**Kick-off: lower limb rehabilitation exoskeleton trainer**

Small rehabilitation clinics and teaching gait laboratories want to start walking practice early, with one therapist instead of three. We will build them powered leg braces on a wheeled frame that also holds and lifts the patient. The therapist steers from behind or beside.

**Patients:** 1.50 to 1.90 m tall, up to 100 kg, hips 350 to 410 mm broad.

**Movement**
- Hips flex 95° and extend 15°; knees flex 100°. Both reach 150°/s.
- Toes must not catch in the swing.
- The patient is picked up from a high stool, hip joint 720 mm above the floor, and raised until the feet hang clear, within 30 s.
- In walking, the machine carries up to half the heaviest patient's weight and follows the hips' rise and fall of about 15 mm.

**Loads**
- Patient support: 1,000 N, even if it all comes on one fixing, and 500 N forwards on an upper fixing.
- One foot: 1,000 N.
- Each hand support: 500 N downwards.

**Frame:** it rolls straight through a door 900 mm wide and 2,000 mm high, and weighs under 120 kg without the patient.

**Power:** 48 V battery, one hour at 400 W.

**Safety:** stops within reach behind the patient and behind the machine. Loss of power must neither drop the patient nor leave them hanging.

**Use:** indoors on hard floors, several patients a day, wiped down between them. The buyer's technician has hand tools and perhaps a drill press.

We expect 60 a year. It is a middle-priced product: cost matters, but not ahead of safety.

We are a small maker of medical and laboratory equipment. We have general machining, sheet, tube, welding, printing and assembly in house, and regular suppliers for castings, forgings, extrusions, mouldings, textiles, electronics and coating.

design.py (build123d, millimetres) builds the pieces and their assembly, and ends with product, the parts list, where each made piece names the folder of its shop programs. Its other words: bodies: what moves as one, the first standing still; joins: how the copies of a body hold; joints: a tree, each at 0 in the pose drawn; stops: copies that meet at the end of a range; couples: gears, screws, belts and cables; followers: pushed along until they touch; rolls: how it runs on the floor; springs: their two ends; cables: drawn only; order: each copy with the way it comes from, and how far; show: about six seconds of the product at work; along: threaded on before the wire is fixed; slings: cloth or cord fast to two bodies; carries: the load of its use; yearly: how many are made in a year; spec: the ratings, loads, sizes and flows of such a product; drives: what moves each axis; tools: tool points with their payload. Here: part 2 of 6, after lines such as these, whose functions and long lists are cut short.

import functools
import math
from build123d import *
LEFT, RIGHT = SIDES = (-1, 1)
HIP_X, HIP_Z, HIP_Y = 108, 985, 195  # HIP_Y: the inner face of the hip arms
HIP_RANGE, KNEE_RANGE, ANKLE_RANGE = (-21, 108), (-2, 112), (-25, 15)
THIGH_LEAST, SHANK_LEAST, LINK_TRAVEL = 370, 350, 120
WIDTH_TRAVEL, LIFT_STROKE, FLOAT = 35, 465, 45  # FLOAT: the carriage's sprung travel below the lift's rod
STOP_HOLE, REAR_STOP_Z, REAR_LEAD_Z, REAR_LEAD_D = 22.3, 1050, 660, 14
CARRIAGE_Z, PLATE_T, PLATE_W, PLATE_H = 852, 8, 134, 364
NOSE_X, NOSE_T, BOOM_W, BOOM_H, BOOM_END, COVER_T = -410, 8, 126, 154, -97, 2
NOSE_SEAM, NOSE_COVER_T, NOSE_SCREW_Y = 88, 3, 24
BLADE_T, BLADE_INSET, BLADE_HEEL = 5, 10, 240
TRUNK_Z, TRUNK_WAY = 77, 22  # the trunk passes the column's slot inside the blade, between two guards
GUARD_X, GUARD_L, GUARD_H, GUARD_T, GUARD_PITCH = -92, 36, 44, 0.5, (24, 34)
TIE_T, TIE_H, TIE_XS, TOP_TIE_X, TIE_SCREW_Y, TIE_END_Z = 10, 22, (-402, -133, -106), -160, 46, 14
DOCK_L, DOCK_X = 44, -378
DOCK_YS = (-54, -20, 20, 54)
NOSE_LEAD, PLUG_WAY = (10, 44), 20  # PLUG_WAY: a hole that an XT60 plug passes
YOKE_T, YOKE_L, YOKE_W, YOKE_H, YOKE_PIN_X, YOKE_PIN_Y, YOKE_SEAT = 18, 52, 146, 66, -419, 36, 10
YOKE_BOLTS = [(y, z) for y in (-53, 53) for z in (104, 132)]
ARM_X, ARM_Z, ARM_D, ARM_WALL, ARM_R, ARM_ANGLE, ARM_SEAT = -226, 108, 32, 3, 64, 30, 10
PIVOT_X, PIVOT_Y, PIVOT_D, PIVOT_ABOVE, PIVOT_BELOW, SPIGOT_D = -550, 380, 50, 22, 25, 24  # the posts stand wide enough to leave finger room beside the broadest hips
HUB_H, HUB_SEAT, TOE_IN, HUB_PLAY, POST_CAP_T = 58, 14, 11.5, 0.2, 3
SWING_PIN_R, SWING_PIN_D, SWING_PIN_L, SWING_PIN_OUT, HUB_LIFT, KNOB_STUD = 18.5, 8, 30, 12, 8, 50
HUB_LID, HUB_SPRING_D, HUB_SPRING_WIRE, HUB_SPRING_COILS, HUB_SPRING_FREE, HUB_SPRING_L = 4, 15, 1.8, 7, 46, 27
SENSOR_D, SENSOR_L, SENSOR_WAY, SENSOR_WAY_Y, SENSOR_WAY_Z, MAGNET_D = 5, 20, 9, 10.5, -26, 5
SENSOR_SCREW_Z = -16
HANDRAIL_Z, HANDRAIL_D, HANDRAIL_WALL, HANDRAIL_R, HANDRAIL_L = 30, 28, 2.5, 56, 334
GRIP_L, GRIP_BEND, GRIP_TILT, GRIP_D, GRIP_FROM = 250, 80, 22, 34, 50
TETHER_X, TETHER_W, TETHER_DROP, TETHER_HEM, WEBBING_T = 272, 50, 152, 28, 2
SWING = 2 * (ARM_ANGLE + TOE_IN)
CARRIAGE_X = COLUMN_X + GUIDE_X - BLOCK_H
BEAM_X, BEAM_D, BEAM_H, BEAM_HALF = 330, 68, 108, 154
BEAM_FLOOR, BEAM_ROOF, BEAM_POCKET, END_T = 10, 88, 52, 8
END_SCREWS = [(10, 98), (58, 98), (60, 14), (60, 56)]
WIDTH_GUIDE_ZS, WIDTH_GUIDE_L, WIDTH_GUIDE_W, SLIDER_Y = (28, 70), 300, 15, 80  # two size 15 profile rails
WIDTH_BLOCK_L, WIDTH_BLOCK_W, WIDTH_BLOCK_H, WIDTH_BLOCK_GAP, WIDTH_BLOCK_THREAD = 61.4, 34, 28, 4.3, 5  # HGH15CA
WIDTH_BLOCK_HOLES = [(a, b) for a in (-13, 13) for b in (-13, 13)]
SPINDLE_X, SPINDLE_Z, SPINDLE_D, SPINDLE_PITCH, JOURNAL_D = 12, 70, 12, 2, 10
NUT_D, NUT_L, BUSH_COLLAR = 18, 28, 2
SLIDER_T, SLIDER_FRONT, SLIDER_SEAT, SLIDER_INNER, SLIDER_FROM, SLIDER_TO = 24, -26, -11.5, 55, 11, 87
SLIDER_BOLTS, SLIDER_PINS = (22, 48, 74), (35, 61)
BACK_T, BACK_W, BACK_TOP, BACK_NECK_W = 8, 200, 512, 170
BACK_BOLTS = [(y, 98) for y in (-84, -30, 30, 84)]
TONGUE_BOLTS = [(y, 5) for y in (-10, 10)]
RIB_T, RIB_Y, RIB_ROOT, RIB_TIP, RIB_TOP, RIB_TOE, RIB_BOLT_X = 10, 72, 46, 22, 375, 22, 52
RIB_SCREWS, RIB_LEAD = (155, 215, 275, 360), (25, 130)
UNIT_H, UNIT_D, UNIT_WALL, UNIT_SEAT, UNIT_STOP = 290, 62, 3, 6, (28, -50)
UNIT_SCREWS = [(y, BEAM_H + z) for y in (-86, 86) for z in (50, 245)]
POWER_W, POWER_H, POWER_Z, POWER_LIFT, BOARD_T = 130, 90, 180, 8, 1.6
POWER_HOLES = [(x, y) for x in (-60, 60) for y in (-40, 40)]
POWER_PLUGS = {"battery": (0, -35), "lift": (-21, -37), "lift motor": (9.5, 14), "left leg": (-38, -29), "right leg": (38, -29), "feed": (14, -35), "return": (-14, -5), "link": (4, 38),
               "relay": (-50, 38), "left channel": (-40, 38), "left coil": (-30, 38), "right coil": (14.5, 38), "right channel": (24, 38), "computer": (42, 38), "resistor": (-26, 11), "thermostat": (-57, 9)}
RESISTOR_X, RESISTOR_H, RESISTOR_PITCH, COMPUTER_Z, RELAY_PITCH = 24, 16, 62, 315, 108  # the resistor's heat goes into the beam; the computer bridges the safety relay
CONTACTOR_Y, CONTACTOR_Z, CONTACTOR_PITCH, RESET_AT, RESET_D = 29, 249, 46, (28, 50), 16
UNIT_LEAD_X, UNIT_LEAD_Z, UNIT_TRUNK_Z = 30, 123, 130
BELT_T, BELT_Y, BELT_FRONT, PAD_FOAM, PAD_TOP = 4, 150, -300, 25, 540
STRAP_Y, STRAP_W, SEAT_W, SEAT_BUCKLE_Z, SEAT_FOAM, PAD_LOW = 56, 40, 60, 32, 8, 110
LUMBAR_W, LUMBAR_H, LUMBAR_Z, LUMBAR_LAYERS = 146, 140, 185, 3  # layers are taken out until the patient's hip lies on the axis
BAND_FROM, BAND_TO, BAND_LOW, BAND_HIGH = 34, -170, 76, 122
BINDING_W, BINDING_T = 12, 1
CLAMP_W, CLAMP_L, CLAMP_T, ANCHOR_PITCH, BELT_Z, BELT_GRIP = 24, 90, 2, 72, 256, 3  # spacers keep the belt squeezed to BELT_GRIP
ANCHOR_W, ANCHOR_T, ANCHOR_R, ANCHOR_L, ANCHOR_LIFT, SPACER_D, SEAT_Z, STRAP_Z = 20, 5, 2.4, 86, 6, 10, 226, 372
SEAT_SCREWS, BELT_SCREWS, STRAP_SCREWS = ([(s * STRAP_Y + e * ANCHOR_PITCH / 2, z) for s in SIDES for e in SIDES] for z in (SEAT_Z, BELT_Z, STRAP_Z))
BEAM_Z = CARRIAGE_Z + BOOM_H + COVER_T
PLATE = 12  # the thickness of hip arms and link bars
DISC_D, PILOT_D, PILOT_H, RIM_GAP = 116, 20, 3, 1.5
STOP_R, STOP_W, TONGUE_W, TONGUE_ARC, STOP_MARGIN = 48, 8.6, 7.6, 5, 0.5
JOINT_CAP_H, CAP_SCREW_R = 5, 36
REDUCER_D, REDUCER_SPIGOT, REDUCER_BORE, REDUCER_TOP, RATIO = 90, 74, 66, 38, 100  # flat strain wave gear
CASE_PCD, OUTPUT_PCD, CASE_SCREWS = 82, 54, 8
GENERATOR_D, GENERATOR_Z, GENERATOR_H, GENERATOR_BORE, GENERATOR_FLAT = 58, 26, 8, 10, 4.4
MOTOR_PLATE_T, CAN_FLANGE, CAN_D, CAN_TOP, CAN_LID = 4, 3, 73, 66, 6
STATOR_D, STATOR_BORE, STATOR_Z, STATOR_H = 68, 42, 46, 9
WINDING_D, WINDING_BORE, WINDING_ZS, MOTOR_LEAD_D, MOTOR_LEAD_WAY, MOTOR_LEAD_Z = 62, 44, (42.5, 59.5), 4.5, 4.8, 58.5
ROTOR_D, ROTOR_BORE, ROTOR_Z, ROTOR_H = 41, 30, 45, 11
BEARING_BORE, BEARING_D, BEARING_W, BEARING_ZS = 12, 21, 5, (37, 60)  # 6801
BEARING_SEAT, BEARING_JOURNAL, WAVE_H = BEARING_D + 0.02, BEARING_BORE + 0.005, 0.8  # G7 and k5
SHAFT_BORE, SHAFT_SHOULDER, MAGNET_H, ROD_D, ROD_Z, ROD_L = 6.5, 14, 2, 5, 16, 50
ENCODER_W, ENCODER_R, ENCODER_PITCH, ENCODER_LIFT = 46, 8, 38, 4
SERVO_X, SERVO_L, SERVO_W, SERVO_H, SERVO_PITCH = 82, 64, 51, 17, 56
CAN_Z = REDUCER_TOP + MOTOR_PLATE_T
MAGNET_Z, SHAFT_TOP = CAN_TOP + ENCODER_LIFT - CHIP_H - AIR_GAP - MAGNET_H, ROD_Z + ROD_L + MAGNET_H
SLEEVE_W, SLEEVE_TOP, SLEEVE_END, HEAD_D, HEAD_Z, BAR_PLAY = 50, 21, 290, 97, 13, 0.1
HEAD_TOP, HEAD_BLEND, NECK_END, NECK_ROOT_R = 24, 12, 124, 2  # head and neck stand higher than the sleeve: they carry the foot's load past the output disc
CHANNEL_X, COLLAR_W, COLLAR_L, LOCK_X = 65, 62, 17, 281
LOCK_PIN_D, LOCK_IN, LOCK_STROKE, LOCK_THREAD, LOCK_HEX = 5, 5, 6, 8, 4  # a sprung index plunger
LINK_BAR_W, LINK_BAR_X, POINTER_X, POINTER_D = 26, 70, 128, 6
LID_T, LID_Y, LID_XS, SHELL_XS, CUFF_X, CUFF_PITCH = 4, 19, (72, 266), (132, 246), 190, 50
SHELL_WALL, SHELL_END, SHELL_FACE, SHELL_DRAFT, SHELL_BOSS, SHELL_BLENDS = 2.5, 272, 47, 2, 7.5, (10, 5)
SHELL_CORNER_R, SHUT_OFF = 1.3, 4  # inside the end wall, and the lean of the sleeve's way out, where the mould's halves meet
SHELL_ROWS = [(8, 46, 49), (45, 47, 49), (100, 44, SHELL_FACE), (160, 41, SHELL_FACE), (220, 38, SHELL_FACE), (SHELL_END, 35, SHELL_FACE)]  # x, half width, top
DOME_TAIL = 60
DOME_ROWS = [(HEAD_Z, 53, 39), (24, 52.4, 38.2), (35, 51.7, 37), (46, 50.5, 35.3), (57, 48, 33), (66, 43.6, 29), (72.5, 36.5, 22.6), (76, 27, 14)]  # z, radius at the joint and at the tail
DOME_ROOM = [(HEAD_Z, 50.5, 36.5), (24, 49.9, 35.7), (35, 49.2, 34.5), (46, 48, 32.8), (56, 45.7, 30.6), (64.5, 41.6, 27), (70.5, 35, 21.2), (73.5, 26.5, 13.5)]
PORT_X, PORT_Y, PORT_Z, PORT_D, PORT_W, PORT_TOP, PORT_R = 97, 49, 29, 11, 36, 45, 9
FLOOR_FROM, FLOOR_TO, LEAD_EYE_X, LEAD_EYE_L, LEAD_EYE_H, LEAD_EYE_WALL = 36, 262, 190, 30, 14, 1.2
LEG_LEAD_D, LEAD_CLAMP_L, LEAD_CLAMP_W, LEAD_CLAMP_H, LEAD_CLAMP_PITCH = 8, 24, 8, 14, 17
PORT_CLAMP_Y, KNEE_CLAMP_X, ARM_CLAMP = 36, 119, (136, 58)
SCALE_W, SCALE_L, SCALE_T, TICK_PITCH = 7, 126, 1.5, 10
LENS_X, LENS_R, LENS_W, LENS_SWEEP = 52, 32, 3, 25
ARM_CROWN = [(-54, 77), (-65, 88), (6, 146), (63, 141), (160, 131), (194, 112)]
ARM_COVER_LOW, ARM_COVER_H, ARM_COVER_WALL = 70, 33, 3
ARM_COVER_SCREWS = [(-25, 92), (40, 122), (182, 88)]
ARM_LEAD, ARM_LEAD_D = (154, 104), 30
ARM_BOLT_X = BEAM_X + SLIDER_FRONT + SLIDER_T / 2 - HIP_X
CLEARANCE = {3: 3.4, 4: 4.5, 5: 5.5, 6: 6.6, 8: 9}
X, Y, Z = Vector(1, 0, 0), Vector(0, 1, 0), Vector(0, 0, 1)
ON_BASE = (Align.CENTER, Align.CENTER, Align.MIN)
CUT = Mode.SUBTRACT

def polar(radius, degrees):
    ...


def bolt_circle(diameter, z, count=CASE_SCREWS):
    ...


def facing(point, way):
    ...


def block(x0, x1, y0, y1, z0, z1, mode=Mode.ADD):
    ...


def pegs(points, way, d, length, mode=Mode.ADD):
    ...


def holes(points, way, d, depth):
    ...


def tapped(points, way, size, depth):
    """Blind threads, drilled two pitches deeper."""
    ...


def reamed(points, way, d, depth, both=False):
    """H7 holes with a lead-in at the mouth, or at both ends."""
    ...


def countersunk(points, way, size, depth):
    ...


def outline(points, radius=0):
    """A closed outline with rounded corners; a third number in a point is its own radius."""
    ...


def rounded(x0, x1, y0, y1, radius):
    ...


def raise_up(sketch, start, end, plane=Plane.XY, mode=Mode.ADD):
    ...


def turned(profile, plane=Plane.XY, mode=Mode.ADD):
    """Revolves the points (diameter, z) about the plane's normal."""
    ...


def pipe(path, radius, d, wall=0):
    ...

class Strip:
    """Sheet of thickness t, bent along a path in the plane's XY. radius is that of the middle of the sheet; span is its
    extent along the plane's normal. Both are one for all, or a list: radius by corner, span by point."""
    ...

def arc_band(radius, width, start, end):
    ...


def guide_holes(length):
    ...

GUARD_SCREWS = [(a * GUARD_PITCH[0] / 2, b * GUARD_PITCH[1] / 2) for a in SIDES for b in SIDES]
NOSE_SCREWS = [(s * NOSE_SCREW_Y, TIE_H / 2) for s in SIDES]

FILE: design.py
def make_blade():
    low, high, notch = BLADE_INSET, BOOM_H - BLADE_INSET, TIE_T / 2 + 0.1
    with BuildPart() as part:
        with BuildSketch(Plane.XZ):
            nose = [(NOSE_X + NOSE_T, high), (NOSE_X + NOSE_T, NOSE_SEAM), (NOSE_X + NOSE_COVER_T, NOSE_SEAM), (NOSE_X + NOSE_COVER_T, low)]
            add(outline([*nose, (-PLATE_T, low), (-PLATE_T, BLADE_HEEL), (-20, BLADE_HEEL), (-72, high, 12)]))
            for x in TIE_XS:
                add(rounded(x - notch if x > TIE_XS[0] else NOSE_X, x + notch, 0, TIE_H, 0), mode=CUT)
            add(rounded(TOP_TIE_X - notch, TOP_TIE_X + notch, BOOM_H - TIE_H, BOOM_H, 0), mode=CUT)
            with Locations((ARM_X, ARM_Z + BOOM_H / 2)):
                SlotCenterToCenter(BOOM_H, ARM_D + 0.4, rotation=90, mode=CUT)
            add(rounded(-374, -262, 38, 116, 20), mode=CUT)
            add(rounded(-190, GUARD_X - GUARD_L / 2, 48, 106, 20), mode=CUT)
            add(rounded(-150, -36, TRUNK_Z - TRUNK_WAY / 2, TRUNK_Z + TRUNK_WAY / 2, 6), mode=CUT)
        extrude(amount=BLADE_T / 2, both=True)
        holes([(GUARD_X + x, -BLADE_T / 2, TRUNK_Z + z) for x, z in GUARD_SCREWS], Y, 3, BLADE_T)
    return part.part


def make_trunk_guard():
    # one on each face of the left blade: they, and not the leads between them, pass the edges of the column's slot
    with BuildPart() as part:
        with BuildSketch():
            RectangleRounded(GUARD_L, GUARD_H, 4)
        extrude(amount=GUARD_T)
        holes(GUARD_SCREWS[::3], Z, CLEARANCE[3], GUARD_T)
    return part.part


def boom_section(height):
    return outline([(-BOOM_W / 2, height), (-BOOM_W / 2, 0, 3), (BOOM_W / 2, 0, 3), (BOOM_W / 2, height)])


def make_tie():
    with BuildPart() as part:
        raise_up(boom_section(TIE_H), -TIE_T / 2, TIE_T / 2, Plane.YZ)
        for s in SIDES:
            tapped([(0, s * TIE_SCREW_Y, 0)], Z, 4, 8)
            tapped([(0, s * BOOM_W / 2, TIE_END_Z)], -s * Y, 4, 8)
        holes([(-TIE_T / 2, y, z) for y, z in NOSE_SCREWS], X, 4, TIE_T)
    return part.part


def make_nose_plate():
    with BuildPart() as part:
        block(0, NOSE_T, -BOOM_W / 2, BOOM_W / 2, NOSE_SEAM, BOOM_H)
        holes([(0, y, z) for y, z in YOKE_BOLTS], X, 8, NOSE_T)
    return part.part


def make_nose_cover():
    """Behind it a straight driver reaches the screws of the lower guide blocks."""
    with BuildPart() as part:
        raise_up(boom_section(NOSE_SEAM - 0.3), 0, NOSE_COVER_T, Plane.YZ)
        holes([(0, y, z) for y, z in NOSE_SCREWS], X, CLEARANCE[4], NOSE_COVER_T)
        holes([(0, *NOSE_LEAD)], X, PLUG_WAY, NOSE_COVER_T)
    return part.part


def make_dock_plate():
    with BuildPart() as part:
        block(0, DOCK_L, -BOOM_W / 2, BOOM_W / 2, -BLADE_INSET, 0)
        holes([(DOCK_X - NOSE_X - NOSE_T, y) for y in DOCK_YS], -Z, CLEARANCE[8], BLADE_INSET)
    return part.part


COVER_SIDE = BOOM_W / 2 + COVER_T / 2
COVER_FLOOR_SCREWS = [(x, s * TIE_SCREW_Y, -COVER_T) for x in TIE_XS[:2] for s in SIDES]
COVER_SIDE_SCREWS = [(x, s * (BOOM_W / 2 + COVER_T), TIE_END_Z) for x in TIE_XS[1:] for s in SIDES]


def boom_cover_strip(side):
    # a flank and half of the floor, with the seam underneath
    return Strip([(side * COVER_SIDE, BOOM_H), (side * COVER_SIDE, -COVER_T / 2), (side * 0.25, -COVER_T / 2)], 1.5 * COVER_T, COVER_T, (NOSE_X, BOOM_END), Plane.YZ)


def make_right_boom_cover():
    return mirror(make_left_boom_cover(), Plane.XZ)


def make_left_boom_cover():
    with BuildPart() as part:
        boom_cover_strip(LEFT).form()
        with BuildSketch(Plane.XZ):
            with Locations((ARM_X, ARM_Z + BOOM_H / 2)):
                SlotCenterToCenter(BOOM_H, ARM_D + 1, rotation=90)
        extrude(amount=BOOM_W, both=True, mode=CUT)
        holes(COVER_FLOOR_SCREWS, Z, CLEARANCE[4], COVER_T)
        holes([p for p in COVER_SIDE_SCREWS if p[1] < 0], Y, CLEARANCE[4], COVER_T)
    return part.part


def make_boom_lid():
    with BuildPart() as part:
        raise_up(rounded(NOSE_X, BOOM_END, -BOOM_W / 2 - COVER_T, BOOM_W / 2 + COVER_T, 1), 0, COVER_T)
        holes([(DOCK_X, y) for y in DOCK_YS], Z, CLEARANCE[8], COVER_T)
        holes([(TOP_TIE_X, s * TIE_SCREW_Y) for s in SIDES], Z, CLEARANCE[4], COVER_T)
    return part.part


def make_dock_yoke():
    """From the middle of the upper edge of the face that lies on the nose."""
    top, room = BOOM_H + COVER_T, BOOM_W / 2 + COVER_T + 0.3
    with BuildPart() as part:
        block(-YOKE_T, YOKE_L - YOKE_T, -YOKE_W / 2, YOKE_W / 2, -YOKE_H, 0)
        block(0, YOKE_L, -room, room, -YOKE_H, 0, CUT)
        bolts = [(-YOKE_T, y, z - top) for y, z in YOKE_BOLTS]
        holes(bolts, X, CLEARANCE[8], YOKE_T)
        holes(bolts, X, 14.5, YOKE_SEAT)
        reamed([(YOKE_PIN_X - NOSE_X, s * YOKE_PIN_Y, 0) for s in SIDES], -Z, 8, 14)
    return part.part


ARM_KNEE = PIVOT_Y - (ARM_X - PIVOT_X) * math.tan(math.radians(ARM_ANGLE))
ARM_TIP = Vector(PIVOT_X - ARM_X, -PIVOT_Y) + polar(ARM_SEAT, ARM_ANGLE)
ARM_PATH = [(ARM_TIP.X, ARM_TIP.Y, 0), (0, -ARM_KNEE, 0), (0, ARM_KNEE, 0), (ARM_TIP.X, -ARM_TIP.Y, 0)]


def make_rail_arm():
    with BuildPart() as part:
        pipe(ARM_PATH, ARM_R, ARM_D, ARM_WALL)
        holes([(0, 0, -ARM_D / 2)], Z, SENSOR_WAY, 2 * ARM_WALL)
    return part.part


SENSOR_ANGLES = [180 + s * SWING / 2 for s in SIDES]
HUB_CEILING = HUB_H - HUB_LID


def make_rail_post():
    """The arm enters from +X; the hub turns on the spigot above z = 0, which holds its spring. Two Hall switches tell a rail that is locked shut from one that is locked open."""
    low, spigot, top = -PIVOT_ABOVE - PIVOT_BELOW, SPIGOT_D - HUB_PLAY, HUB_CEILING - 1
    well, seat = HUB_SPRING_D + 1, HUB_CEILING - HUB_SPRING_L
    with BuildPart() as part:
        turned([(0, low), (PIVOT_D - 2, low), (PIVOT_D, low + 1), (PIVOT_D, -0.5), (PIVOT_D - 1, 0), (spigot, 0), (spigot, top - 1), (spigot - 2, top), (well, top), (well, seat), (0, seat)])
        tapped([(0, 0, seat)], -Z, 8, seat - HUB_H + KNOB_STUD + 1)
        holes([(ARM_SEAT, 0, -PIVOT_ABOVE)], X, ARM_D + 0.3, PIVOT_D)
        reamed([(0, s * SWING_PIN_R, 0) for s in SIDES], -Z, SWING_PIN_D, SWING_PIN_L - SWING_PIN_OUT)
        holes([(ARM_SEAT, s * SENSOR_WAY_Y, SENSOR_WAY_Z) for s in SIDES], -X, SENSOR_WAY, ARM_SEAT + SWING_PIN_R - 1.5)
        for angle in SENSOR_ANGLES:
            holes([polar(SWING_PIN_R, angle)], -Z, SENSOR_D + 0.1, -SENSOR_WAY_Z - 1)
            holes([polar(SWING_PIN_R, angle) + SENSOR_SCREW_Z * Z], polar(1, angle), 4, PIVOT_D / 2)
    return part.part


SWING_ARCS = [(s * 90 - SWING / 2 + 0.5, s * 90 + SWING / 2 - 0.5) for s in SIDES]
SWING_GROOVE_W, SWING_GROOVE = SWING_PIN_D + 0.6, SWING_PIN_OUT - HUB_LIFT + 0.5


def make_rail_hub():
    """The handrail leaves toward +X. Shut or open, the knob screws the hub down on the post's two pins; raised by its spring, it swings with their tips in its grooves."""
    with BuildPart() as part:
        turned([(SPIGOT_D + 1, 0), (PIVOT_D - 1, 0), (PIVOT_D, 0.5), (PIVOT_D, HUB_H - 1), (PIVOT_D - 2, HUB_H), (CLEARANCE[8], HUB_H), (CLEARANCE[8], HUB_CEILING),
                (SPIGOT_D, HUB_CEILING), (SPIGOT_D, 0.5)])
        holes([(SWING_PIN_R, 0)], Z, MAGNET_D + 0.1, MAGNET_H)
        holes([(HUB_SEAT, 0, HANDRAIL_Z)], X, HANDRAIL_D + 0.3, PIVOT_D)
        for ends in SWING_ARCS:
            raise_up(arc_band(SWING_PIN_R, SWING_GROOVE_W, *ends), 0, SWING_GROOVE, mode=CUT)
        holes([polar(SWING_PIN_R, s * 90 + e * SWING / 2) for s in SIDES for e in SIDES], Z, SWING_PIN_D + HUB_PLAY, SWING_PIN_OUT + 0.5)
    return part.part


def make_hub_spring():
    return ring(HUB_SPRING_D, HUB_SPRING_D - 2 * HUB_SPRING_WIRE, 0, HUB_SPRING_L)


GRIP_TIP = Vector(HANDRAIL_L, 0) + polar(GRIP_L, GRIP_BEND)
HANDRAIL_PATH = [(HUB_SEAT, 0, 0), (HANDRAIL_L, 0, 0), tuple(GRIP_TIP)]


def make_handrail():
    with BuildPart() as part:
        pipe(HANDRAIL_PATH, HANDRAIL_R, HANDRAIL_D, HANDRAIL_WALL)
    return part.part


TETHER_R = (GRIP_D + WEBBING_T) / 2 - 0.4  # cinched into the foam
TETHER_FOLD = [(TETHER_R + out, up - TETHER_DROP) for out, up in ((WEBBING_T, TETHER_HEM), (WEBBING_T, 16), (7, 7), (7, 0), (0, 0))]
TETHER = Strip([*TETHER_FOLD, (TETHER_R, TETHER_R), (-TETHER_R, TETHER_R), (-TETHER_R, -TETHER_R), (TETHER_R - WEBBING_T, -TETHER_R), (TETHER_R - WEBBING_T, -70)],
               [3 * WEBBING_T] * 2 + [3.4] * 2 + [TETHER_R - 0.1] * 3 + [2 * WEBBING_T], WEBBING_T, (-TETHER_W / 2, TETHER_W / 2), Plane.YZ)


def make_tether():
    with BuildPart() as part:
        TETHER.form()
    return part.part


# ---------------------------------------------------------------- pelvis

DOCK_ON_BEAM = [(CARRIAGE_X + DOCK_X - BEAM_X, y, 0) for y in DOCK_YS]
PINS_ON_BEAM = [(CARRIAGE_X + YOKE_PIN_X - BEAM_X, s * YOKE_PIN_Y, 0) for s in SIDES]
RESISTOR_SCREWS = [(RESISTOR_X, s * RESISTOR_PITCH / 2) for s in SIDES]
WIDTH_GUIDE_SCREWS = [(BEAM_POCKET, y, z) for z in WIDTH_GUIDE_ZS for y in guide_holes(WIDTH_GUIDE_L)]


def make_pelvis_beam():
    with BuildPart() as part:
        block(0, BEAM_D, -BEAM_HALF, BEAM_HALF, 0, BEAM_H)
        block(0, BEAM_POCKET, -BEAM_HALF, BEAM_HALF, BEAM_FLOOR, BEAM_ROOF, CUT)
        holes(WIDTH_GUIDE_SCREWS, X, 4, BEAM_D)
        tapped([(RIB_BOLT_X, s * RIB_Y, BEAM_H) for s in SIDES], -Z, 6, 16)
        tapped([(x, y, BEAM_H) for x, y in RESISTOR_SCREWS], -Z, 3, 8)
        tapped([(0, y, z) for y, z in BACK_BOLTS], X, 6, 14)
        tapped([(0, y, z) for y, z in TONGUE_BOLTS], X, 5, 10)
        tapped(DOCK_ON_BEAM, Z, 8, 16)
        holes(PINS_ON_BEAM, Z, 8.1, BEAM_FLOOR)
        for s in SIDES:
            tapped([(x, s * BEAM_HALF, z) for x, z in END_SCREWS], -s * Y, 5, 10)
    return part.part


def make_end_plate():
    with BuildPart() as part:
        raise_up(rounded(0, BEAM_D, 0, BEAM_H, 3), -END_T / 2, END_T / 2)
        holes([(x, y, -END_T / 2) for x, y in END_SCREWS], Z, CLEARANCE[5], END_T)
        reamed([(SPINDLE_X, SPINDLE_Z, -END_T / 2)], Z, JOURNAL_D + 2, END_T, both=True)
    return part.part


SLIDER_BACK, SLIDER_OUTER = BEAM_POCKET - WIDTH_BLOCK_H, BEAM_HALF - WIDTH_TRAVEL
SLIDER_SCREWS = [(SLIDER_Y + a, z + b) for z in WIDTH_GUIDE_ZS for a, b in WIDTH_BLOCK_HOLES]


def make_right_slider():
    """Its boss spans a block on each rail, so that these take the leg's moment as a push and a pull."""
    mid, step = SLIDER_FRONT + SLIDER_T / 2, 2 * SLIDER_Y - SLIDER_INNER - 5
    with BuildPart() as part:
        block(SLIDER_FRONT, SLIDER_FRONT + SLIDER_T, step, HIP_Y, SLIDER_FROM, SLIDER_TO)
        block(SLIDER_SEAT, SLIDER_BACK, SLIDER_INNER, SLIDER_OUTER, SLIDER_FROM, SLIDER_TO)
        raise_up(rounded(SLIDER_OUTER + 10, HIP_Y - 30, SLIDER_FROM + 12, SLIDER_TO - 12, 11), SLIDER_FRONT, SLIDER_SEAT, Plane.YZ, CUT)
        holes([(SLIDER_SEAT, y, z) for y, z in SLIDER_SCREWS], X, CLEARANCE[4], SLIDER_BACK - SLIDER_SEAT)
        reamed([(SPINDLE_X, SLIDER_INNER, SPINDLE_Z)], Y, NUT_D, SLIDER_OUTER - SLIDER_INNER)
        holes([(SPINDLE_X, SLIDER_Y, SLIDER_TO)], -Z, 4, SLIDER_TO - SPINDLE_Z)
        tapped([(mid, HIP_Y, z) for z in SLIDER_BOLTS], -Y, 8, 20)
        reamed([(mid, HIP_Y, z) for z in SLIDER_PINS], -Y, 6, 14)
    return part.part


def make_left_slider():
    return mirror(make_right_slider(), Plane.XZ)


CAP_SCREWS = [(0, s * CAP_SCREW_R) for s in SIDES]


def output_disc(start, end):
    """The disc that the reducer's output is bolted to. The sleeve's tongue swings from start to end in a slot inside its unbroken rim, where no finger reaches."""
    beyond = TONGUE_ARC + STOP_MARGIN
    with BuildSketch(mode=Mode.PRIVATE) as sketch:
        Circle(DISC_D / 2)
        add(arc_band(STOP_R, STOP_W, start - beyond, end + beyond), mode=CUT)
    return sketch.sketch


def output_holes():
    reamed([(0, 0, 0)], Z, PILOT_D, PLATE, both=True)
    holes(CAP_SCREWS, Z, 3, PLATE)
    holes(bolt_circle(OUTPUT_PCD, 0), Z, CLEARANCE[5], PLATE)


def fillet_at(sketch, circle_d, radius):
    """Blends the inside corners where a neck leaves a disc."""
    straight = [v for e in sketch.edges().filter_by(GeomType.LINE) if e.length > 9 for v in e.vertices()]
    fillet([v for v in straight if abs(Vector(v).length - circle_d / 2) < 0.01], radius)


def down(points):
    """Points (behind, above) in a leg's frame."""
    return [(-p[1], p[0], *p[2:]) for p in points]


ARM_LOW, ARM_HIGH, ARM_REAR = BEAM_Z + SLIDER_FROM - HIP_Z, BEAM_Z + SLIDER_TO - HIP_Z, ARM_BOLT_X + SLIDER_T / 2
ARM_BOLTS, ARM_PINS = (down([(ARM_BOLT_X, BEAM_Z + z - HIP_Z) for z in zs]) for zs in (SLIDER_BOLTS, SLIDER_PINS))


def make_hip_arm():
    neck = [(-22, 30, 0), (-30, ARM_COVER_LOW, 12), *ARM_CROWN, (ARM_REAR, ARM_HIGH, 4), (ARM_REAR, ARM_LOW, 4), (150, ARM_LOW, 40), (30, -20, 0)]
    with BuildPart() as part:
        with BuildSketch() as sketch:
            add(output_disc(-HIP_RANGE[1], -HIP_RANGE[0]))
            add(outline(down(neck), 7))
            fillet_at(sketch, DISC_D, 7)
            add(outline(down([(20, 78), (60, 108), (125, 100), (125, 78)]), 8), mode=CUT)
        extrude(amount=PLATE)
        output_holes()
        holes(ARM_BOLTS, Z, CLEARANCE[8], PLATE)
        holes(ARM_PINS, Z, 6.1, PLATE)
        holes(down(ARM_COVER_SCREWS), Z, CLEARANCE[3], PLATE)
        holes(down([ARM_LEAD]), Z, ARM_LEAD_D, PLATE)
        holes(down([(ARM_CLAMP[0] + s * LEAD_CLAMP_PITCH / 2, ARM_CLAMP[1]) for s in SIDES]), Z, 3, PLATE)
    return part.part


def make_left_arm_cover():
    shape = outline(down([*ARM_CROWN, (ARM_CROWN[-1][0], ARM_COVER_LOW), (0, ARM_COVER_LOW)]), 7)
    with BuildPart() as part:
        raise_up(shape, 0, ARM_COVER_H)
        chamfer(part.faces().sort_by(Axis.Z)[-1].edges(), 5)
        raise_up(offset(shape, -ARM_COVER_WALL, mode=Mode.PRIVATE), 0, ARM_COVER_H - 7, mode=CUT)
        raise_up(offset(shape, -6, mode=Mode.PRIVATE), 0, ARM_COVER_H - ARM_COVER_WALL, mode=CUT)
        pegs(down(ARM_COVER_SCREWS), Z, 9, ARM_COVER_H - 1)
        holes(down(ARM_COVER_SCREWS), Z, 4, 10)
        raise_up(rounded(-ARM_COVER_LOW - 8, 8 - ARM_COVER_LOW, 122, 146, 0), 0, 24, mode=CUT)
    return part.part


def make_right_arm_cover():
    return mirror(make_left_arm_cover(), Plane.XZ)


POWER_SCREWS = [(y, POWER_Z + z) for y, z in POWER_HOLES]
COMPUTER_SCREWS = [(s * RIB_Y, COMPUTER_Z) for s in SIDES]
RELAY_SCREWS = [(s * RELAY_PITCH / 2, COMPUTER_Z) for s in SIDES]
CONTACTOR_SCREWS = [(s * CONTACTOR_Y + e * CONTACTOR_PITCH / 2, CONTACTOR_Z) for s in SIDES for e in SIDES]
RIB_ON_PLATE = [(s * RIB_Y, z) for s in SIDES for z in RIB_SCREWS]


def make_back_plate():
    tongue, top = SLIDER_INNER - WIDTH_TRAVEL, BEAM_H + UNIT_H
    half = [(tongue, 0, 2), (tongue, BEAM_ROOF, 2), (BACK_W / 2, BEAM_ROOF, 4), (BACK_W / 2, top - 10, 20), (BACK_NECK_W / 2, top + 15, 20), (BACK_NECK_W / 2, BACK_TOP, 20)]
    with BuildPart() as part:
        raise_up(outline(half + [(-y, z, r) for y, z, r in reversed(half)]), -BACK_T, 0, Plane.YZ)
        raise_up(rounded(-38, 38, top + 15, BACK_TOP - 20, 14), -BACK_T, 0, Plane.YZ, CUT)
        countersunk([(-BACK_T, y, z) for y, z in BACK_BOLTS], X, 6, BACK_T)
        holes([(-BACK_T, y, z) for y, z in TONGUE_BOLTS], X, CLEARANCE[5], BACK_T)
        holes([(0, y, z) for y, z in SEAT_SCREWS + BELT_SCREWS + STRAP_SCREWS], -X, 5, BACK_T)
        holes([(0, y, z) for y, z in UNIT_SCREWS + POWER_SCREWS + RELAY_SCREWS + CONTACTOR_SCREWS], -X, 3, BACK_T)
        countersunk([(-BACK_T, y, z) for y, z in RIB_ON_PLATE], X, 5, BACK_T)
    return part.part


def make_back_rib():
    # the patient's moment passes from the back plate through two of these into the beam's roof
    toe, heel = BEAM_H + RIB_TOE, RIB_BOLT_X + 6
    side = [(0, BEAM_H), (heel, BEAM_H), (heel, toe), (RIB_ROOT, toe, 1), (RIB_ROOT, toe + 32, 40), (RIB_TIP, CONTACTOR_Z + 16, 40), (RIB_TIP, RIB_TOP, 6), (0, RIB_TOP)]
    with BuildPart() as part:
        raise_up(outline(side), -RIB_T / 2, RIB_T / 2, Plane.XZ)
        holes([(RIB_LEAD[0], -RIB_T / 2, RIB_LEAD[1])], Y, PLUG_WAY, RIB_T)
        holes([(RIB_BOLT_X, 0, toe)], -Z, CLEARANCE[6], RIB_TOE)
        tapped([(0, 0, z) for z in RIB_SCREWS], X, 5, 13)
        tapped([(RIB_TIP, 0, COMPUTER_Z)], -X, 3, 8)
    return part.part


def unit_body(wall):
    top, half = BEAM_H + UNIT_H - wall, BACK_W / 2 - wall
    with BuildPart(mode=Mode.PRIVATE) as body:
        raise_up(outline([(-half, BEAM_H), (half, BEAM_H), (half, top, 34 - wall), (-half, top, 34 - wall)]), 0, UNIT_D - wall, Plane.YZ)
        fillet(body.faces().sort_by(Axis.X)[-1].edges().sort_by(Axis.Z)[1:], 16 - wall)
    return body.part


def make_back_shell():
    """It is open below, where it stands on the beam."""
    with BuildPart() as part:
        add(unit_body(0))
        add(unit_body(UNIT_WALL), mode=CUT)
        grip = [(8, BEAM_H + 34, 3), (34, BEAM_H + 62, 12), (34, BEAM_H + 236, 12), (8, BEAM_H + 264, 3)]
        lining = [(5, BEAM_H + 27, 3), (37, BEAM_H + 61, 14), (37, BEAM_H + 237, 14), (5, BEAM_H + 271, 3)]
        for s in SIDES:
            raise_up(outline(lining), s * (BACK_W / 2 - 7), s * (BACK_W / 2 - 1), Plane.XZ)
            raise_up(outline(grip), s * (BACK_W / 2 - 4), s * BACK_W, Plane.XZ, CUT)
            holes([(UNIT_LEAD_X, s * BACK_W / 2, UNIT_LEAD_Z)], -s * Y, PLUG_WAY, 8)
        bosses = [(0, y, z) for y, z in UNIT_SCREWS]
        pegs(bosses, X, 10, UNIT_D - 2)
        holes(bosses, X, CLEARANCE[3], UNIT_SEAT)
        holes([(UNIT_SEAT, y, z) for y, z in UNIT_SCREWS], X, 6.5, UNIT_D)
        holes([(*UNIT_STOP, BEAM_H + UNIT_H)], -Z, STOP_HOLE, UNIT_WALL + 1)
        holes([(*RESET_AT, BEAM_H + UNIT_H)], -Z, RESET_D + 0.3, UNIT_WALL + 1)
        holes([(UNIT_D, 0, UNIT_TRUNK_Z)], -X, PLUG_WAY, UNIT_WALL)
        for k in range(6):  # vents
            for z in (POWER_Z - 20, COMPUTER_Z):
                block(UNIT_D - UNIT_WALL, UNIT_D, -45, 45, z + 8 * k, z + 8 * k + 3, CUT)
    return part.part


def make_power_board():
    with BuildPart() as part:
        with BuildSketch():
            RectangleRounded(POWER_W, POWER_H, 3)
        extrude(amount=BOARD_T)
        holes(POWER_HOLES, Z, 3.2, BOARD_T)
        holes([POWER_PLUGS["feed"], POWER_PLUGS["return"]], Z, CLEARANCE[4], BOARD_T)  # under the screw terminals
    return part.part


# ---------------------------------------------------------------- harness

BELT_X = -BACK_T - BELT_T / 2
BELT_HALF = [((BELT_FRONT, 3), (56, 124)), ((BELT_FRONT, 118), (56, 124)), ((-215, BELT_Y), (70, 212)), ((BELT_X, BELT_Y), (96, 272))]
BELT_POINTS = [((x, -y), span) for (x, y), span in BELT_HALF] + BELT_HALF[::-1]
BELT = Strip([p for p, _ in BELT_POINTS], [30, 60, 45, 45, 60, 30], BELT_T, [span for _, span in BELT_POINTS])
PAD_X = -BACK_T - BELT_T - PAD_FOAM / 2
PAD_WING = Vector(PAD_X, 88) + polar(40, 125)

BACK_PAD = Strip([(PAD_WING.X, -PAD_WING.Y), (PAD_X, -88), (PAD_X, 88), PAD_WING], 38, PAD_FOAM, (PAD_LOW, PAD_TOP))
STRAP_OVER, STRAP_X, STRAP_FRONT = PAD_TOP + WEBBING_T / 2, WEBBING_T / 2 - BACK_T - ANCHOR_LIFT, BELT_FRONT + (BELT_T + WEBBING_T) / 2
ADJUSTER = Plane((-117, 0, 404), x_dir=Y, z_dir=(-185, 0, 66))  # the shoulder strap runs along its Y, down to the tab
ADJUSTER_ENDS = [tuple(ADJUSTER.from_local_coords((0, s * 3)))[::2] for s in SIDES]
ADJUSTER_LINE = [tuple(ADJUSTER.from_local_coords((0, y)))[::2] for y in (158, -38)]
LOOP_BENDS = [3 * WEBBING_T] * 2 + [(ANCHOR_T + WEBBING_T) / 2 - 0.1] * 2


def sewn_loop(z, way, width):
    """The start of a strap that leaves the anchor bar at z upward (way 1) or downward (-1). Its tail goes round the bar, and is box-stitched to the strap over one and a half widths."""
    tail, front, turn, edge = STRAP_X - WEBBING_T, STRAP_X - WEBBING_T - ANCHOR_T, z - way * (ANCHOR_W + WEBBING_T) / 2, z + way * ANCHOR_W / 2
    return [(tail, edge + way * (14 + 1.5 * width)), (tail, edge + way * 12), (front, edge + way), (front, turn), (STRAP_X, turn)]


# The straps are polyester webbing of 15 kN, with heat-cut ends
SHOULDER_STRAP = Strip([*sewn_loop(STRAP_Z, 1, STRAP_W), (STRAP_X, STRAP_OVER), (-62, STRAP_OVER), ADJUSTER_LINE[1], ADJUSTER_ENDS[0]], [*LOOP_BENDS, 12, 22, 120], WEBBING_T,
                       (-STRAP_W / 2, STRAP_W / 2), Plane.XZ)
SHOULDER_TAB = Strip([ADJUSTER_ENDS[1], ADJUSTER_LINE[0], (STRAP_FRONT, 128), (STRAP_FRONT, SEAT_BUCKLE_Z + 3)], [80, 24], WEBBING_T, (-STRAP_W / 2, STRAP_W / 2), Plane.XZ)
SEAT_X, SEAT_R = SLIDER_FRONT - 13, 60
SEAT_PATH = [(SEAT_X, -5), (SEAT_X, -45), (-140, -132), (-240, -108), (STRAP_FRONT, -10)]
SEAT_STRAP = Strip([*sewn_loop(SEAT_Z, -1, SEAT_W), (STRAP_X, 104), (SEAT_X, SLIDER_TO), *SEAT_PATH[1:], (STRAP_FRONT, SEAT_BUCKLE_Z - 3)], [*LOOP_BENDS, 10, 24, *[SEAT_R] * 4], WEBBING_T,
                   (-SEAT_W / 2, SEAT_W / 2), Plane.XZ)


def band_on(strip, path, radii, t, span):
    """Webbing or padding that lies on the right hand of a strip; path and radii follow that strip's middle, and a radius is negative where it turns to the right."""
    gap, path = (strip.t + t) / 2, [Vector(p) for p in path]
    sides = [(b - a).normalized().cross(Z) for a, b in zip(path, path[1:])]
    return Strip([p + (a + b) * (gap / (1 + a.dot(b))) for p, a, b in zip(path, sides[:1] + sides, sides + sides[-1:])], [abs(r + gap) for r in radii], t, span, strip.plane)


BELT_BAND = band_on(BELT, [(BELT_FRONT, -BAND_FROM), BELT_POINTS[1][0], BELT_POINTS[2][0], (BAND_TO, -BELT_Y)], [30, 60], WEBBING_T, (BAND_LOW, BAND_HIGH))
BINDING_EDGE = [(BELT_HALF[1][1][1] + BELT_HALF[2][1][1]) / 2, BELT_HALF[2][1][1], BELT_HALF[3][1][1]]


def belt_binding(side):
    """The tape along the upper edge of one wing of the belt."""
    (start, corner), (_, end) = BELT.flats[1], BELT.flats[2]
    path, spans = [(start + corner) / 2, Vector(BELT_POINTS[2][0]), end], [(top - BINDING_W, top) for top in BINDING_EDGE]
    return band_on(BELT, [(p.X, -side * p.Y) for p in path[::-side]], [60], BINDING_T, spans[::-side])


SEAT_PAD = band_on(SEAT_STRAP, [*SEAT_PATH[:-1], (Vector(SEAT_PATH[-2]) + Vector(SEAT_PATH[-1])) / 2], [-SEAT_R] * 3, SEAT_FOAM, (-SEAT_W / 2, SEAT_W / 2))


def make_waist_belt():
    with BuildPart() as part:
        BELT.form()
        holes([(-BACK_T, y, z) for y, z in SEAT_SCREWS + BELT_SCREWS], -X, SPACER_D + 0.2, BELT_T)
    return part.part


def make_back_pad():
    with BuildPart() as part:
        BACK_PAD.form()
        fillet(BACK_PAD.corners(part, 0) + BACK_PAD.corners(part, -1), 24)
    return part.part


def make_lumbar_pad():
    with BuildPart() as part:
        with BuildSketch():
            RectangleRounded(LUMBAR_W, LUMBAR_H, 24)
        extrude(amount=PAD_FOAM)
    return part.part


def make_belt_band():
    return plain_strip(BELT_BAND)


def make_left_binding():
    return plain_strip(belt_binding(LEFT))


def make_right_binding():
    return plain_strip(belt_binding(RIGHT))


def make_shoulder_tab():
    return plain_strip(SHOULDER_TAB)


def make_shoulder_strap():
    return plain_strip(SHOULDER_STRAP)


def make_seat_strap():
    return plain_strip(SEAT_STRAP)


def make_seat_pad():
    return plain_strip(SEAT_PAD)


def make_strap_clamp():
    with BuildPart() as part:
        with BuildSketch():
            RectangleRounded(CLAMP_L, CLAMP_W, 6)
        extrude(amount=CLAMP_T)
        holes([(s * ANCHOR_PITCH / 2, 0) for s in SIDES], Z, CLEARANCE[5], CLAMP_T)
    return part.part


def make_anchor_bar():
    # a strap's sewn loop hangs on it with its whole width; the bar is drawn with round edges
    with BuildPart() as part:
        with BuildSketch(Plane.YZ):
            with Locations((0, ANCHOR_T / 2)):
                RectangleRounded(ANCHOR_W, ANCHOR_T, ANCHOR_R)
        extrude(amount=ANCHOR_L / 2, both=True)
        holes([(s * ANCHOR_PITCH / 2, 0) for s in SIDES], Z, CLEARANCE[5], ANCHOR_T)
    return part.part


# ---------------------------------------------------------------- link: sleeve, drive, shell and bar

UNDERSIDE = -BAR_PLAY
LID_SCREWS, SHELL_SCREWS, CUFF_SCREWS = ([(x, s * LID_Y) for x in xs for s in SIDES] for xs in (LID_XS, SHELL_XS, [CUFF_X + s * CUFF_PITCH / 2 for s in SIDES]))
SERVO_SCREWS = [(SERVO_X + s * SERVO_PITCH / 2, s * 18) for s in SIDES]
ENCODER_SCREWS = [(0, s * ENCODER_PITCH / 2) for s in SIDES]
SCALE_X = POINTER_X + LINK_TRAVEL / 2
LEAD_AXIS, LEAD_EYE_Y = PORT_Z - SLEEVE_TOP, SLEEVE_W / 2 + LEAD_EYE_WALL + LEG_LEAD_D / 2 + 0.25
LEAD_CLAMP_SCREWS = [(0, s * LEAD_CLAMP_PITCH / 2) for s in SIDES]
SLEEVE_CLAMP_SCREWS = [(PORT_X + y, s * PORT_CLAMP_Y) for s in SIDES for _, y in LEAD_CLAMP_SCREWS] + [(KNEE_CLAMP_X, k * LEAD_CLAMP_PITCH) for k in (-1, 0, 1)]


def sleeve_plan(grow=0):
    """It has an ear inside each port, for the lead's clamp."""
    half, tip, ear = SLEEVE_W / 2 + grow, PORT_CLAMP_Y + LEAD_CLAMP_W / 2 + grow, LEAD_CLAMP_L / 2 + grow
    side = [(0, half), (PORT_X - ear, half, 4.5 - grow), (PORT_X - ear, tip, 4 + grow), (PORT_X + ear, tip, 4 + grow), (PORT_X + ear, half, 4.5 - grow), (SLEEVE_END, half)]
    with BuildSketch(mode=Mode.PRIVATE) as sketch:
        Circle(HEAD_D / 2 + grow)
        add(outline(side + [(x, -y, *r) for x, y, *r in reversed(side)]))
        fillet_at(sketch, HEAD_D + 2 * grow, HEAD_BLEND)
    return sketch.sketch


def neck_plan():
    with BuildSketch(mode=Mode.PRIVATE) as sketch:
        Circle(HEAD_D / 2)
        add(rounded(0, NECK_END, -SLEEVE_W / 2, SLEEVE_W / 2, 0))
        fillet_at(sketch, HEAD_D, HEAD_BLEND)
    return sketch.sketch


def guide_plan():
    """Its upper end follows the output disc's rim, so that no wedge draws a finger in."""
    collar, half, hollow = SLEEVE_END - COLLAR_L, SLEEVE_W / 2, DISC_D / 2 + RIM_GAP
    side = [(STOP_R, half, 0), (collar - 8, half, 8), (collar, COLLAR_W / 2, 3), (SLEEVE_END, COLLAR_W / 2, 3)]
    with BuildSketch(mode=Mode.PRIVATE) as sketch:
        add(outline(side + [(x, -y, r) for x, y, r in reversed(side)]))
        Circle(hollow, mode=CUT)
        fillet_at(sketch, 2 * hollow, 1.5)
    return sketch.sketch


def neck_root():
    """The fillet under the neck, along the guide's upper end, where each step bends the sleeve most."""
    with BuildPart(mode=Mode.PRIVATE) as root:
        block(0, SLEEVE_END + COLLAR_L, -COLLAR_W, COLLAR_W, HEAD_Z, SLEEVE_TOP)
        raise_up(guide_plan(), UNDERSIDE, HEAD_Z)
        fillet(root.faces().filter_by(Plane.XY).sort_by(Axis.Z)[1].inner_wires()[0].edges(), NECK_ROOT_R)
        block(0, CHANNEL_X, -SLEEVE_W / 2, SLEEVE_W / 2, UNDERSIDE, SLEEVE_TOP, Mode.INTERSECT)
    return root.part


def make_link_sleeve():
    channel = LINK_BAR_W / 2 + BAR_PLAY
    with BuildPart() as part:
        raise_up(sleeve_plan(), HEAD_Z, SLEEVE_TOP)
        raise_up(neck_plan(), SLEEVE_TOP, HEAD_TOP)
        raise_up(guide_plan(), UNDERSIDE, SLEEVE_TOP)
        add(neck_root())
        raise_up(arc_band(STOP_R, TONGUE_W, -TONGUE_ARC, TONGUE_ARC), UNDERSIDE, HEAD_Z)
        raise_up(rounded(CHANNEL_X, SLEEVE_END + 10, -channel, channel, 4.5), UNDERSIDE, PLATE + BAR_PLAY, mode=CUT)
        with BuildSketch():
            with Locations((SCALE_X, 0)):
                SlotOverall(LINK_TRAVEL + POINTER_D, POINTER_D + 0.6)
        extrude(amount=SLEEVE_TOP, mode=CUT)
        reamed([(0, 0, HEAD_TOP)], -Z, REDUCER_SPIGOT, HEAD_TOP - HEAD_Z)
        holes(bolt_circle(CASE_PCD, HEAD_Z), Z, 4, SLEEVE_TOP)
        tapped([(x, y, UNDERSIDE) for x, y in LID_SCREWS + CUFF_SCREWS], Z, 4, 10)
        holes([(x, y, UNDERSIDE) for x, y in SHELL_SCREWS], Z, CLEARANCE[3], 2 * SLEEVE_TOP)
        tapped([(x, y, HEAD_TOP) for x, y in SERVO_SCREWS], -Z, 3, 6)  # blind, so that the neck's underside stays whole
        holes([(x, y, HEAD_TOP) for x, y in SLEEVE_CLAMP_SCREWS], -Z, 3, 2 * HEAD_TOP)
        holes([(LOCK_X, -COLLAR_W / 2, PLATE / 2)], Y, LOCK_THREAD, COLLAR_W)
    return part.part


def make_guide_lid():
    with BuildPart() as part:
        raise_up(guide_plan(), -LID_T, 0)
        countersunk([(x, y, -LID_T) for x, y in LID_SCREWS], Z, 4, LID_T)
        countersunk([(x, y, -LID_T) for x, y in SHELL_SCREWS], Z, 3, LID_T)
        holes(CUFF_SCREWS, -Z, CLEARANCE[4], LID_T)
    return part.part


def make_motor_plate():
    """It centres the can on the reducer. The inner rotor bearing floats in it on a wave spring; z = 0 lies on the reducer."""
    low, seat, top = -2.7, BEARING_ZS[0] - WAVE_H - REDUCER_TOP, MOTOR_PLATE_T
    pilot, register = REDUCER_BORE - 0.03, STATOR_D - 0.03
    with BuildPart() as part:
        turned([(17, low), (pilot - 1, low), (pilot, low + 0.5), (pilot, 0), (REDUCER_D, 0), (REDUCER_D, top), (register, top), (register, top + 1), (register - 1, top + 1.5),
                (WINDING_D + 2, top + 1.5), (WINDING_D + 2, top), (BEARING_D + 0.6, top), (BEARING_SEAT, top - 0.3), (BEARING_SEAT, seat), (17, seat)])
        holes(bolt_circle(CASE_PCD, 0), Z, CLEARANCE[4], top)
    return part.part


def make_motor_can():
    """z = 0 lies on the motor plate. The motor's lead leaves beside the outer end winding, above the stator's iron."""
    top, shoulder = CAN_TOP - CAN_Z, STATOR_Z + STATOR_H - CAN_Z
    lid, seat = top - CAN_LID, BEARING_ZS[1] + BEARING_W - CAN_Z
    with BuildPart() as part:
        turned([(STATOR_D + 1, 0), (REDUCER_D, 0), (REDUCER_D, CAN_FLANGE), (CAN_D, CAN_FLANGE), (CAN_D, top - 2), (CAN_D - 4, top), (18, top), (18, seat), (BEARING_SEAT, seat),
                (BEARING_SEAT, lid + 0.3), (BEARING_D + 0.6, lid), (WINDING_D + 2, lid), (WINDING_D + 2, shoulder), (STATOR_D, shoulder), (STATOR_D, 0.5)])
        holes(bolt_circle(CASE_PCD, 0), Z, CLEARANCE[4], CAN_FLANGE)
        holes([(x, y, top) for x, y in ENCODER_SCREWS], -Z, 3, CAN_LID)
        holes([(CAN_D / 2, 0, MOTOR_LEAD_Z - CAN_Z)], -X, MOTOR_LEAD_WAY, (CAN_D - WINDING_D) / 2)
        with Locations(facing((WINDING_D / 2, 0, MOTOR_LEAD_Z - CAN_Z), -X)):  # the drill's point
            Cone(MOTOR_LEAD_WAY / 2, 0, 0.3 * MOTOR_LEAD_WAY, align=ON_BASE, mode=CUT)
    return part.part


def make_rotor_shaft(journal=BEARING_JOURNAL):
    """z = 0 is the end in the wave generator, which it drives by a flat."""
    at = lambda z: z - GENERATOR_Z
    plug, hub, tip, end = GENERATOR_BORE - 0.03, ROTOR_BORE - 0.04, GENERATOR_BORE - 0.04, at(SHAFT_TOP)
    first, second, lead = at(BEARING_ZS[0] + BEARING_W), at(BEARING_ZS[1]), (journal - BEARING_BORE + 0.6) / 2
    with BuildPart() as part:
        turned([(SHAFT_BORE, 0), (plug - 1, 0), (plug, 0.5), (plug, GENERATOR_H), (BEARING_BORE - 0.6, GENERATOR_H), (journal, GENERATOR_H + lead), (journal, first),
                (SHAFT_SHOULDER, first), (SHAFT_SHOULDER, at(ROTOR_Z - 2)), (ROTOR_BORE + 3, at(ROTOR_Z - 2)), (ROTOR_BORE + 3, at(ROTOR_Z)), (hub, at(ROTOR_Z)),
                (hub, at(ROTOR_Z + ROTOR_H - 0.5)), (hub - 1, at(ROTOR_Z + ROTOR_H)), (SHAFT_SHOULDER, at(ROTOR_Z + ROTOR_H)), (SHAFT_SHOULDER, second), (journal, second),
                (journal, at(MAGNET_Z - lead)), (BEARING_BORE - 0.6, at(MAGNET_Z)), (tip, at(MAGNET_Z)), (tip, end), (SHAFT_BORE, end)])
        block(GENERATOR_FLAT - 0.02, plug, -plug, plug, 0, GENERATOR_H, CUT)
    return part.part


def make_encoder_board():
    with BuildPart() as part:
        with BuildSketch():
            RectangleRounded(ENCODER_W, ENCODER_W, ENCODER_R)
        extrude(amount=BOARD_T)
        holes(ENCODER_SCREWS, Z, 3.2, BOARD_T)
    return part.part


def make_joint_cap():
    """It hides the output screws, and its brim closes the stop's slot from the inner side."""
    rim, spigot, low, ceiling = 2 * (STOP_R - 5), PILOT_D - 0.5, -JOINT_CAP_H, 2 - JOINT_CAP_H
    with BuildPart() as part:
        turned([(rim, 0), (rim, -1), (DISC_D, -1), (DISC_D, -3), (DISC_D - 20, low), (0, low), (0, ceiling), (spigot - 4, ceiling), (spigot - 4, 4), (spigot - 1, 4), (spigot, 3), (spigot, 0),
                (spigot + 6, 0), (spigot + 6, ceiling), (rim - 8, ceiling), (rim - 6, 0)])
        pegs(CAP_SCREWS, -Z, 10, -ceiling)
        countersunk([(x, y, low) for x, y in CAP_SCREWS], Z, 3, JOINT_CAP_H)
    return part.part


def shell_section(x, half, top):
    """The outline across the link at x: steep flanks, full shoulders and a nearly flat face. It leans by the draft."""
    side = [(half, HEAD_Z), (half - 1.5, (top + HEAD_Z) / 2), (0.86 * half, top - 6), (0.55 * half, top - 1)]
    points = [(x - (z - HEAD_Z) * math.tan(math.radians(SHELL_DRAFT)), y, z) for y, z in (*side, (0, top), *[(-y, z) for y, z in reversed(side)])]
    with BuildLine(mode=Mode.PRIVATE) as line:
        Spline(*points)
        Line(points[-1], points[0])
    return Face(line.wire())


def dome_section(z, radius, tail_radius):
    """A circle round the joint and a smaller one down the link, joined by their tangents."""
    angle = math.degrees(math.acos((radius - tail_radius) / DOME_TAIL))
    head, tail = ([Vector(x, 0, z) + polar(r, s * angle) for s in SIDES] for x, r in ((0, radius), (DOME_TAIL, tail_radius)))
    with BuildLine(mode=Mode.PRIVATE) as line:
        ThreePointArc(head[1], (-radius, 0, z), head[0])
        Line(head[0], tail[0])
        ThreePointArc(tail[0], (DOME_TAIL + tail_radius, 0, z), tail[1])
        Line(tail[1], head[1])
    return Face(line.wire())


def lens_plan(play):
    return Pos(LENS_X, 0) * arc_band(LENS_R, LENS_W + play, -LENS_SWEEP, LENS_SWEEP)


def make_status_lens():
    """It shows the servo drive's lamp, and lies flush in the dome."""
    with BuildPart() as part:
        raise_up(lens_plan(0), SHELL_FACE + 8, DOME_ROWS[-1][0] + 1)
        loft([dome_section(*row) for row in DOME_ROWS], mode=Mode.INTERSECT)
        loft([dome_section(*row) for row in DOME_ROOM], mode=CUT)
    return part.part


@functools.cache
def shell_form(inside):
    """The skin of a link's shell, or the room in it: dome, flanks, and the swelling that carries the cable ports."""
    wall = SHELL_WALL * inside
    half = PORT_Y + (PORT_Z - HEAD_Z) * math.tan(math.radians(SHELL_DRAFT)) - wall
    with BuildPart(mode=Mode.PRIVATE) as swelling:
        plan = rounded(PORT_X - PORT_W / 2 + wall, PORT_X + PORT_W / 2 - wall, -half, half, PORT_R + 2 - wall)
        extrude(Plane.XY.offset(HEAD_Z) * plan, PORT_TOP - wall - HEAD_Z, dir=Z, taper=SHELL_DRAFT)
        fillet(swelling.faces().sort_by(Axis.Z)[-1].edges(), PORT_R - wall)
    with BuildPart(mode=Mode.PRIVATE) as flanks:
        loft([shell_section(min(x, SHELL_END - wall), width - wall, top - wall) for x, width, top in SHELL_ROWS])
        if inside:
            fillet(flanks.faces().sort_by(Axis.X)[-1].edges().sort_by(Axis.Z)[-1], SHELL_CORNER_R)
    with BuildPart(mode=Mode.PRIVATE) as form:
        loft([dome_section(*row) for row in (DOME_ROOM if inside else DOME_ROWS)])
        for body, blend in zip((flanks.part, swelling.part), SHELL_BLENDS):
            add(body)
            fillet([e for e in form.edges(Select.NEW) if e.center().Z > HEAD_Z + 0.1], blend + wall)
    return form.part


def shell_core():
    """The room with the sleeve's way out, less the four screw bosses."""
    bosses, height, slope = [(x, y, SLEEVE_TOP) for x, y in SHELL_SCREWS], SHELL_FACE - SHELL_WALL - SLEEVE_TOP, math.tan(math.radians(SHELL_DRAFT))
    with BuildPart(mode=Mode.PRIVATE) as core:
        add(shell_form(True))
        rise = SLEEVE_TOP + 0.4 - HEAD_Z
        way = COLLAR_W / 2 + 0.2 + rise * math.tan(math.radians(SHUT_OFF))
        extrude(Plane.XY.offset(HEAD_Z) * rounded(SHELL_END - 6, SHELL_END + 2, -way, way, 0), rise, dir=Z, taper=SHUT_OFF)
        with Locations(*bosses):
            Cone(SHELL_BOSS / 2, SHELL_BOSS / 2 + (height + 3) * slope / 2, height + 3, align=ON_BASE, mode=CUT)
        fillet([e for e in core.edges(Select.NEW) if e.bounding_box().min.Z > SLEEVE_TOP + 1], SHELL_WALL / 3)
        with Locations(*bosses):
            Cone(1.8, 1.5, height - 1, align=ON_BASE)
        pegs(bosses, Z, 4, 5)
    return core.part


def shell_windows():
    """The skin with the openings of lens and scale."""
    with BuildPart(mode=Mode.PRIVATE) as skin:
        add(shell_form(False))
        raise_up(lens_plan(0.3), SHELL_FACE + 8, DOME_ROWS[-1][0] + 1, mode=CUT)
        for grow, low in ((0.2, SHELL_FACE - SCALE_T), (-1.5, SHELL_FACE - 6)):
            with BuildSketch(Plane.XY.offset(low)):
                with Locations((SCALE_X, 0)):
                    SlotOverall(SCALE_L + 2 * grow, SCALE_W + 2 * grow)
            extrude(amount=8, mode=CUT)
    return skin.part
